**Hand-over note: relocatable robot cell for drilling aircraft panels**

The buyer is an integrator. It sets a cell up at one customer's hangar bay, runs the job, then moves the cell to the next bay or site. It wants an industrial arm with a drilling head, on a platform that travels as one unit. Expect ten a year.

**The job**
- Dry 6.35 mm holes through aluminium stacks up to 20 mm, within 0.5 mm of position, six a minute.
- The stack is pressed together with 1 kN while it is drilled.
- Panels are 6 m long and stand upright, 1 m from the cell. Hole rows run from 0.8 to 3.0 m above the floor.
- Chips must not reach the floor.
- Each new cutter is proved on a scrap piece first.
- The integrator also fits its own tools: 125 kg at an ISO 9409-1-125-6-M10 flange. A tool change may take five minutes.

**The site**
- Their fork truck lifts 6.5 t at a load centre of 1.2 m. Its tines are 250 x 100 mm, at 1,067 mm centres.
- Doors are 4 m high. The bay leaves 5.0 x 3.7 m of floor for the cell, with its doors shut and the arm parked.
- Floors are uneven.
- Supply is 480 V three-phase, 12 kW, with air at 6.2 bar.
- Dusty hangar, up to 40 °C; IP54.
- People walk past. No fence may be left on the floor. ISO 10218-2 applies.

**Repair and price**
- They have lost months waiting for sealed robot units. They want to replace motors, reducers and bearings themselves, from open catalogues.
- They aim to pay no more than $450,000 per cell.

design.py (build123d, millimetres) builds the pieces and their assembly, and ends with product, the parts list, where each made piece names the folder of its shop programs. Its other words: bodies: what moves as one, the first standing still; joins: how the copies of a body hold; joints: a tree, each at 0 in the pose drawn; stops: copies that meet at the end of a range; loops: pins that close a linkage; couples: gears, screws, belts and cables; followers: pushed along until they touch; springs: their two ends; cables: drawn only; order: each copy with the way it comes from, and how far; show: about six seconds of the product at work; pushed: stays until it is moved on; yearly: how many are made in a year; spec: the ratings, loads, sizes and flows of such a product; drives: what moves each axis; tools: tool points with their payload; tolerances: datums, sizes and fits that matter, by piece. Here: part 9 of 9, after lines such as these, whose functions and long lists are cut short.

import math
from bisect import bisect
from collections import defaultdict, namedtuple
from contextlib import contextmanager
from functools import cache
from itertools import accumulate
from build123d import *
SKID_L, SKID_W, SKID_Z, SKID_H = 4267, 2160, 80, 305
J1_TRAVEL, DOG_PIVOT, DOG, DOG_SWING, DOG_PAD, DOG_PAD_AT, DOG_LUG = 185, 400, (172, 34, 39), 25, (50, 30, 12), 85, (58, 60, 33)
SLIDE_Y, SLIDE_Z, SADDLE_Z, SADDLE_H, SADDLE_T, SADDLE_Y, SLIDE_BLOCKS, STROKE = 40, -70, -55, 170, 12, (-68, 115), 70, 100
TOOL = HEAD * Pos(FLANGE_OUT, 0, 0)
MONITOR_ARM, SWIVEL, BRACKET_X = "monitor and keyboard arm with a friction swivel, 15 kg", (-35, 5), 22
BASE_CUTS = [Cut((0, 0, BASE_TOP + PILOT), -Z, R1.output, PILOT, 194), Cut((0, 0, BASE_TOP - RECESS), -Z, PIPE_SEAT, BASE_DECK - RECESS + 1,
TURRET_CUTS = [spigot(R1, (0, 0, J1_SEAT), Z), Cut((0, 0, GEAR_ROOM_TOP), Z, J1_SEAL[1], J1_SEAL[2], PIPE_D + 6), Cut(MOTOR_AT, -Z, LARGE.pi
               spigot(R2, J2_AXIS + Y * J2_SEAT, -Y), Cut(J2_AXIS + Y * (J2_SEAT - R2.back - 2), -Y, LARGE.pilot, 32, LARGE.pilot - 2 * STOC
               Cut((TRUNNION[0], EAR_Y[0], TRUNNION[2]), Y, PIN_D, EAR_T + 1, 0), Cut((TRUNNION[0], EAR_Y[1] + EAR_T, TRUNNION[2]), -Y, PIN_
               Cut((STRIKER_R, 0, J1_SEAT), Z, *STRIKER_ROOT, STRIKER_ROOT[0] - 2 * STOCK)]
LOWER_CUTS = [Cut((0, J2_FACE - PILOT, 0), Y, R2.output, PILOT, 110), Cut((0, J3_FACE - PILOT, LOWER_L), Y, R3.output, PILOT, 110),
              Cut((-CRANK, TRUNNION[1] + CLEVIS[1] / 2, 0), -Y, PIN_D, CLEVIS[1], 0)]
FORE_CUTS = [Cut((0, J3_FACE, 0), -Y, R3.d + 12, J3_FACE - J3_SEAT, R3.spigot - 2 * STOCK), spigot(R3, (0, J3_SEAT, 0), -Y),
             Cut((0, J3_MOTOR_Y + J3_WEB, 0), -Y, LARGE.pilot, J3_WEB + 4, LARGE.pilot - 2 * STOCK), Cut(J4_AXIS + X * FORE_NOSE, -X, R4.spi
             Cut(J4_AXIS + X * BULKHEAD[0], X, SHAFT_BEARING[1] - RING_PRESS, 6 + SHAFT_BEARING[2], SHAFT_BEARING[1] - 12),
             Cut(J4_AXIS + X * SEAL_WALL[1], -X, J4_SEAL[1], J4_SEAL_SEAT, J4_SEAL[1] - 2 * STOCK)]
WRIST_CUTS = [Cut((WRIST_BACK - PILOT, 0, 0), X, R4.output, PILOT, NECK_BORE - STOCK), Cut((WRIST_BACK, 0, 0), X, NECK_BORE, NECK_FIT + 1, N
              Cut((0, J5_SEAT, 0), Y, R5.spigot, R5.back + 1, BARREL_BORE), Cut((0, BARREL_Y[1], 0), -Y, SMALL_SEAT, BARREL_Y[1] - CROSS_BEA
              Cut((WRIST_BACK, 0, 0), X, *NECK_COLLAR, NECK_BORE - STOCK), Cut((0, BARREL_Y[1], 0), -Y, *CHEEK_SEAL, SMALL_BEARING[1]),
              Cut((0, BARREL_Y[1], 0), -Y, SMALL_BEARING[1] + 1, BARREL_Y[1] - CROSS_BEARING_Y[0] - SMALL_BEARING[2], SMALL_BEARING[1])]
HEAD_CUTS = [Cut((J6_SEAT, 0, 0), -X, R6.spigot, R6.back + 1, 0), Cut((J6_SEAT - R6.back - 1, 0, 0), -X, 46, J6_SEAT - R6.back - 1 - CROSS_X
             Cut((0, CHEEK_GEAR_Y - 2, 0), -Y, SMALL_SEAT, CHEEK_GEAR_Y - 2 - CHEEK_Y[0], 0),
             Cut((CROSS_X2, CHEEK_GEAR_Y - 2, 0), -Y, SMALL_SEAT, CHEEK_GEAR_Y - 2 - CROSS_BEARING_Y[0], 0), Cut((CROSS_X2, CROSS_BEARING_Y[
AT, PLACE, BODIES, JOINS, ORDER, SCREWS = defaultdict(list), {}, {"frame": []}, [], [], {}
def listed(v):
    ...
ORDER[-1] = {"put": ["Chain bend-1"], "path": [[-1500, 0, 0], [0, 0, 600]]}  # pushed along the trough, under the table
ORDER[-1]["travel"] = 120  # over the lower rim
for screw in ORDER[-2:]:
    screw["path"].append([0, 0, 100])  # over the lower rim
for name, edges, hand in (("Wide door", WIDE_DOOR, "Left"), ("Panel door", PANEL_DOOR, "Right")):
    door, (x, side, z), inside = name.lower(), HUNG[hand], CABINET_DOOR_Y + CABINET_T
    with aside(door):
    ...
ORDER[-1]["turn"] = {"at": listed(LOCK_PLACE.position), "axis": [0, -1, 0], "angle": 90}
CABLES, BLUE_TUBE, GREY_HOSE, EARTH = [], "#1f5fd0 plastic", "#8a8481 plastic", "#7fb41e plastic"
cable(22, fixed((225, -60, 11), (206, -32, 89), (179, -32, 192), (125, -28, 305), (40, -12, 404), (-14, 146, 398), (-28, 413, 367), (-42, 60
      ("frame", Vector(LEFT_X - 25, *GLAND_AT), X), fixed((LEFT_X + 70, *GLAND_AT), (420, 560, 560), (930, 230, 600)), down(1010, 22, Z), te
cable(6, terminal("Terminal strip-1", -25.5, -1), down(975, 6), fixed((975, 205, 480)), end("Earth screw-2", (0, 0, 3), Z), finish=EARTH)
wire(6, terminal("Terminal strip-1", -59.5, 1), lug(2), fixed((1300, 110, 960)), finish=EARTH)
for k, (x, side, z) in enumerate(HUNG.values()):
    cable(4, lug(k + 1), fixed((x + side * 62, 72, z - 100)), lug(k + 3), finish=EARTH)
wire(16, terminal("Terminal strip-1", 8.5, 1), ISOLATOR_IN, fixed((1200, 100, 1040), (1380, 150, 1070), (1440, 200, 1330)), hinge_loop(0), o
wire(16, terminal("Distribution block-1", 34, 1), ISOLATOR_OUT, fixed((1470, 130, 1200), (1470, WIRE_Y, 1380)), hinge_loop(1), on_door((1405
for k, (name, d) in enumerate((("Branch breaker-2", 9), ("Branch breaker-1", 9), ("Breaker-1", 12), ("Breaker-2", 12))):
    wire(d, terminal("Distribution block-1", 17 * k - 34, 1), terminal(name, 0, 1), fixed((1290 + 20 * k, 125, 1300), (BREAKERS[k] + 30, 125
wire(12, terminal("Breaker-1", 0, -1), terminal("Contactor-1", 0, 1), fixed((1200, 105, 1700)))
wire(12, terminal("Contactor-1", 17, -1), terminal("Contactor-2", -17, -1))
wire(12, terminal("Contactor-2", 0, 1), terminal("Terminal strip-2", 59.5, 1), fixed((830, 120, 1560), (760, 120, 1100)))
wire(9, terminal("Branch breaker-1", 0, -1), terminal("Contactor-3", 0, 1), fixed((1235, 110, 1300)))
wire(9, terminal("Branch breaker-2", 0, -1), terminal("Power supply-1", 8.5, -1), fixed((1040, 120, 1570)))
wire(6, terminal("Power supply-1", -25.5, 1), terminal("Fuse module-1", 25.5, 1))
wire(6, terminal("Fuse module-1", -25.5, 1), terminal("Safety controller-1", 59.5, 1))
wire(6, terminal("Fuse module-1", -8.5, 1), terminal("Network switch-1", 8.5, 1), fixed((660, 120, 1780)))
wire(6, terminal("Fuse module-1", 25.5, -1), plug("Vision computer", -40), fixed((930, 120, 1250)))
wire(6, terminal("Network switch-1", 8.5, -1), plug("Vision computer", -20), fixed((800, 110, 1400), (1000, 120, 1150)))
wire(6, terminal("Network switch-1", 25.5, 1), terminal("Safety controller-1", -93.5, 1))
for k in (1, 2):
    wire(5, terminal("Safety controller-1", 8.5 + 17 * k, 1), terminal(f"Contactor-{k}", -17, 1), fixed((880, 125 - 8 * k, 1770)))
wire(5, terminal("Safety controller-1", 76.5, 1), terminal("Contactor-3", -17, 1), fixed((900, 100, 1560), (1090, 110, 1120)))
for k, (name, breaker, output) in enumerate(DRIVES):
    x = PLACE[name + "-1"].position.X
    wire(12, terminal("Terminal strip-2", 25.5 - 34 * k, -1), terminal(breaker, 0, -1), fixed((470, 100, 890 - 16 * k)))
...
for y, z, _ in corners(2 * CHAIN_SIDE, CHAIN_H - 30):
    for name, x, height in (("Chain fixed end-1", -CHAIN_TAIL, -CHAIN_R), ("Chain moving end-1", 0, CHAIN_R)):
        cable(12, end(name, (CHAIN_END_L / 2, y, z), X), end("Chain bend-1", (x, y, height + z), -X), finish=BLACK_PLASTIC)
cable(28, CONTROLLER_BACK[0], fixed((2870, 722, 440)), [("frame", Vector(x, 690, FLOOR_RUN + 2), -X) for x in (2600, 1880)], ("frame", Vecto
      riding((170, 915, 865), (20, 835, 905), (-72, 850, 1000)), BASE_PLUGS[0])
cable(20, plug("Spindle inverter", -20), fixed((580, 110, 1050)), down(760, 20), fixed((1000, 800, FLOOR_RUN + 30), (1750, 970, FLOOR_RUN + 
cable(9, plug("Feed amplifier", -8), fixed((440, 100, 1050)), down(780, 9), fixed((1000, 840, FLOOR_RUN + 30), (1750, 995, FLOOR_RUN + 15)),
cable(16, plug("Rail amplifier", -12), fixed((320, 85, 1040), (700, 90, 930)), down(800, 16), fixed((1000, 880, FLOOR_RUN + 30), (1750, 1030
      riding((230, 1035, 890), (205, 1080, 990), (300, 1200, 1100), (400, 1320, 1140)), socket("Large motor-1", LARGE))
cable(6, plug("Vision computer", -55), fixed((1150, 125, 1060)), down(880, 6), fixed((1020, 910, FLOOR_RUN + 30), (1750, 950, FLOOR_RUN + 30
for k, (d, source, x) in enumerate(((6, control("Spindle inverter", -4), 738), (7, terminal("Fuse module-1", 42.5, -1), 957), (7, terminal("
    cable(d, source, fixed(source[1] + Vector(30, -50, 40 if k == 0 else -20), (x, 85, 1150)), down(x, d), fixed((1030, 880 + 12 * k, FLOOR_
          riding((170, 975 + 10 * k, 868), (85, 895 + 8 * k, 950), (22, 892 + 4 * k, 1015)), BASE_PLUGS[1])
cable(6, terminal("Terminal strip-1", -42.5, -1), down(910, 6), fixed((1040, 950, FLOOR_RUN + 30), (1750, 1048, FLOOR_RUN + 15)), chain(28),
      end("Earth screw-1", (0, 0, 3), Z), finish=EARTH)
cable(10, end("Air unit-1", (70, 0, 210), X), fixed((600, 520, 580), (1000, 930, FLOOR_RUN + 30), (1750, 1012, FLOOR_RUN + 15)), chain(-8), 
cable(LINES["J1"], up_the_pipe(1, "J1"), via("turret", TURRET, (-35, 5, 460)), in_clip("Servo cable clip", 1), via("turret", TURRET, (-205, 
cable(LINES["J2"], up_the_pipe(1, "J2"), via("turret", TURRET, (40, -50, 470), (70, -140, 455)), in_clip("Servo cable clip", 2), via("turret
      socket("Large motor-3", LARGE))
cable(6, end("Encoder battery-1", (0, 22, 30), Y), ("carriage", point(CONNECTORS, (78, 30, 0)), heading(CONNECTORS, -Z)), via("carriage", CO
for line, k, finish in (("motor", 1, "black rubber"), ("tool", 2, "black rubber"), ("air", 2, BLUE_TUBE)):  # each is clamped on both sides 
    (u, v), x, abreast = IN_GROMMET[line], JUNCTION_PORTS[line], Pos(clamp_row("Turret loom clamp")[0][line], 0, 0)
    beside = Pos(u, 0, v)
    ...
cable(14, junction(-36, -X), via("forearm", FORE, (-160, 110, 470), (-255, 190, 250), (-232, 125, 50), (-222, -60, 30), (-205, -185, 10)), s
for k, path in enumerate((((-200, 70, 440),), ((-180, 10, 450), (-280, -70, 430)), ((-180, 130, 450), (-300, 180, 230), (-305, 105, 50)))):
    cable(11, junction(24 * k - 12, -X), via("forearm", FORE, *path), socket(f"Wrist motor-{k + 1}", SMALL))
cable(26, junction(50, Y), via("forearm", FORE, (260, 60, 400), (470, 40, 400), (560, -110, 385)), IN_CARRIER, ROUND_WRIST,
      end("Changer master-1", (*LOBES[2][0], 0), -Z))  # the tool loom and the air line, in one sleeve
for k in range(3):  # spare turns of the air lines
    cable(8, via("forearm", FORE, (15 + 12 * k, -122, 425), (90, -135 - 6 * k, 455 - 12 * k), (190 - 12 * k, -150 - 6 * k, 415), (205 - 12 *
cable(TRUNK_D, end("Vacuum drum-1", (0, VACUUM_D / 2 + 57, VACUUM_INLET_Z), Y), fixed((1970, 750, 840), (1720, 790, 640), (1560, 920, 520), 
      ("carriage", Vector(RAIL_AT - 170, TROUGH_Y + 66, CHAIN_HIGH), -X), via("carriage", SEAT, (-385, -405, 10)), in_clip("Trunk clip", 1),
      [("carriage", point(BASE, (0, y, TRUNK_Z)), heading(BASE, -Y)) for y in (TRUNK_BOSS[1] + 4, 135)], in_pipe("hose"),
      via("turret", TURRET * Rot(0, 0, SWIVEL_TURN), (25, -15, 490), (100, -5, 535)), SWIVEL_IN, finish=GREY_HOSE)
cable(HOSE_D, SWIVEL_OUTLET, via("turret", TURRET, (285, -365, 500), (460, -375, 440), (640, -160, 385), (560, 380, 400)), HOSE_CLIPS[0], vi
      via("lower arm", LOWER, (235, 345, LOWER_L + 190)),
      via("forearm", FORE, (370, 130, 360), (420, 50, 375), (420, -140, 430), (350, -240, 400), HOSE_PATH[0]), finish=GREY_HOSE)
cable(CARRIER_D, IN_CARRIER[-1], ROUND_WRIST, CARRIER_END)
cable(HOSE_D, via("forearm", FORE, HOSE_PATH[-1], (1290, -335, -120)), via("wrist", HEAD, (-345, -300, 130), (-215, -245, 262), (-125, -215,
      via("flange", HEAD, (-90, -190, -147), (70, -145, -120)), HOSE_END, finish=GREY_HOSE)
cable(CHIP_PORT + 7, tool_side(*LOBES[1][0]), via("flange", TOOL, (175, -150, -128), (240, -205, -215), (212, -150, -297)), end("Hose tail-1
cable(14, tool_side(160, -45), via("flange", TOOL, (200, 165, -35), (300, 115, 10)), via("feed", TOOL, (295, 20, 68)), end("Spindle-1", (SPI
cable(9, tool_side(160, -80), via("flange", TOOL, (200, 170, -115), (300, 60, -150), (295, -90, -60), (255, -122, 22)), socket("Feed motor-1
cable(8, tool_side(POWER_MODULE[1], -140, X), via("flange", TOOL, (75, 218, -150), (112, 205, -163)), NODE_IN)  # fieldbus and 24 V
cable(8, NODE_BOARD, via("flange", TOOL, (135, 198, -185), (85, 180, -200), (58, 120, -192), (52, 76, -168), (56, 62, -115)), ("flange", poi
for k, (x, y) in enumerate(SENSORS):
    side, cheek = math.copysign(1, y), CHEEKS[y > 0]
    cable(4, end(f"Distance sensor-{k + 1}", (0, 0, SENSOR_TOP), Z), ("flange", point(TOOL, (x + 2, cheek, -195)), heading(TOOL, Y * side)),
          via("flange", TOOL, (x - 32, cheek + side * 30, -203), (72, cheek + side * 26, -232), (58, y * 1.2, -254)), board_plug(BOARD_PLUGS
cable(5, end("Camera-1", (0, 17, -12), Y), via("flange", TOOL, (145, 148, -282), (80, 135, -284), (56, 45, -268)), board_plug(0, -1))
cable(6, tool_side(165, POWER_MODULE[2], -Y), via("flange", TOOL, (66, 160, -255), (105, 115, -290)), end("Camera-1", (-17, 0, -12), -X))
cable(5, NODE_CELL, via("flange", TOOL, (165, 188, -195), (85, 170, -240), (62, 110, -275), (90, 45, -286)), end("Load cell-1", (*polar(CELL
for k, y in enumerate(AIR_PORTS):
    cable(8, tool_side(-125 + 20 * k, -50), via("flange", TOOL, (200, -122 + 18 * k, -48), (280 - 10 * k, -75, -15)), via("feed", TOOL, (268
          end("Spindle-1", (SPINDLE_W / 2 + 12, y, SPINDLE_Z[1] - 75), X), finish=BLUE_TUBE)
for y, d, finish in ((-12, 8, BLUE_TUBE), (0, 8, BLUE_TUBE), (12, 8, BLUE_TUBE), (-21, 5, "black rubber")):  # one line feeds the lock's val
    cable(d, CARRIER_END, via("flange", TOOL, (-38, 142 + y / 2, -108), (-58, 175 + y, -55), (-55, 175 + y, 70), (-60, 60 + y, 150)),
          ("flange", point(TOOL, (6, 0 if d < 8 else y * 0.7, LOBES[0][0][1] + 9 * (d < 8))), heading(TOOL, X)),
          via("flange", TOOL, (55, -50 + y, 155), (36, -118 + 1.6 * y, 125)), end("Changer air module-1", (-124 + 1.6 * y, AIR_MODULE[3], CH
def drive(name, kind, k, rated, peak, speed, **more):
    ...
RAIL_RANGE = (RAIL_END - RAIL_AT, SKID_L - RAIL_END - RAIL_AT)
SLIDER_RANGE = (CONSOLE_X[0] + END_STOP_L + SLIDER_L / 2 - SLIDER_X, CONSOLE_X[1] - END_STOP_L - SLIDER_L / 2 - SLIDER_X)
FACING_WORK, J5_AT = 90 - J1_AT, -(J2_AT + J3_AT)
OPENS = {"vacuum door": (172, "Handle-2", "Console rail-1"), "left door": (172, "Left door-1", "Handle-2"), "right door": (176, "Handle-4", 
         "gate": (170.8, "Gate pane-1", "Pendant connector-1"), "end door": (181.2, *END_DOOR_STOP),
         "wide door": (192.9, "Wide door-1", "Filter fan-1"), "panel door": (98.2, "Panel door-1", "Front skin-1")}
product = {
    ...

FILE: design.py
    "stops": [*[{"joint": "rail", "at": at, "between": ["Carriage-1", f"Rail buffer-{k + 1}"]} for k, at in enumerate(RAIL_RANGE)],
              {"joint": "vacuum bin", "at": 0, "between": ["Vacuum bin-1", "Vacuum drum-1"]},
              *[{"joint": "stop dog", "at": at, "between": ["Stop dog-1", f"Dog buffer-{k + 1}"]} for k, at in enumerate((-DOG_SWING, DOG_SWING))],
              {"joint": "feed", "at": 0, "between": ["Spindle-1", "Feed buffer-1"]}, {"joint": "feed", "at": STROKE, "between": ["Saddle-1", "Feed buffer-2"]},
              *[{"joint": "console slide", "at": at, "between": ["Console slider-1", f"Rail end stop-{k + 1}"]} for k, at in enumerate(SLIDER_RANGE)],
              *[{"joint": "console swivel", "at": at, "between": ["Monitor arm-1", "Monitor arm bracket-1"]} for at in SWIVEL],
              *[{"joint": "door lock", "at": at, "between": ["Lock tongue-1", "Lock base-1"]} for at in (0, 90)],
              *[{"joint": name, "at": opens, "between": between} for name, (opens, *between) in OPENS.items()]],
    "drives": [drive("rail", "Large", 1, 6000, 15000, 1000), drive("J1", "Large", 2, 4500, 11000, 130), drive("J2", "Large", 3, 5500, 15000, 115), drive("J3", "Large", 4, 4900, 12000, 125),
               drive("J4", "Wrist", 1, 710, 2000, 180), drive("J5", "Wrist", 2, 710, 2000, 180, **{"with": "J4"}), drive("J6", "Wrist", 3, 355, 1000, 260, **{"with": "J5"}),
               drive("feed", "Feed", 1, 1300, 3500, 200), {"joint": "spindle", "by": ["Spindle-1", "Spindle rotor-1"], "rated": 2.5, "peak": 4, "speed": 108000, "brake": False}],
    "tools": [{"on": "Tool flange-1", "at": listed(TOOL.position), "payload_kg": 125}],
    "tolerances": {**{name: {"general": "ISO 2768-mK", "features": [{"at": listed(Vector(c.at) + c.way * (c.depth - 2)), "d": c.d, "size": "H7"} for c in pilots]}
                      for name, pilots in (("Arm base", BASE_CUTS[:1]), ("Turret", TURRET_CUTS[:4:3]), ("Lower arm", LOWER_CUTS[:2]), ("Forearm", FORE_CUTS[1:4:2]),
                                           ("Wrist housing", WRIST_CUTS[:3]), ("Wrist head", HEAD_CUTS[:1]))},
                   "together": [["Seat plate", "Arm base"], ["Forearm", "Motor plate"], ["Buffer foot", "Guide pad"], ["Stop block", "Lower arm"]]},
    "cables": CABLES,
    "order": ORDER,
    "show": [{"move": {"feed": 90, "spindle": 1440}, "seconds": 0.8}, {"move": {"feed": 0}, "seconds": 0.4},
             {"move": {"J3": -45, "J5": 20}, "seconds": 1},
             {"move": {"J1": FACING_WORK, "J2": 22, "J3": -62, "J4": 0, "J5": -10, "rail": -900}, "seconds": 1.8},
             {"move": {"feed": 90, "spindle": 2880}, "seconds": 0.6}, {"move": {"feed": 0}, "seconds": 0.3},
             {"move": {"rail": 900, "J2": 35, "J3": -85, "J4": 25, "J6": 30}, "seconds": 1.6},
             {"move": {"feed": 90, "spindle": 4320}, "seconds": 0.6}],
    "spec": {"grams": 5500000, "size": [SKID_L, None, None], "volts": 480, "watts": 12000, "ip": 54},
}
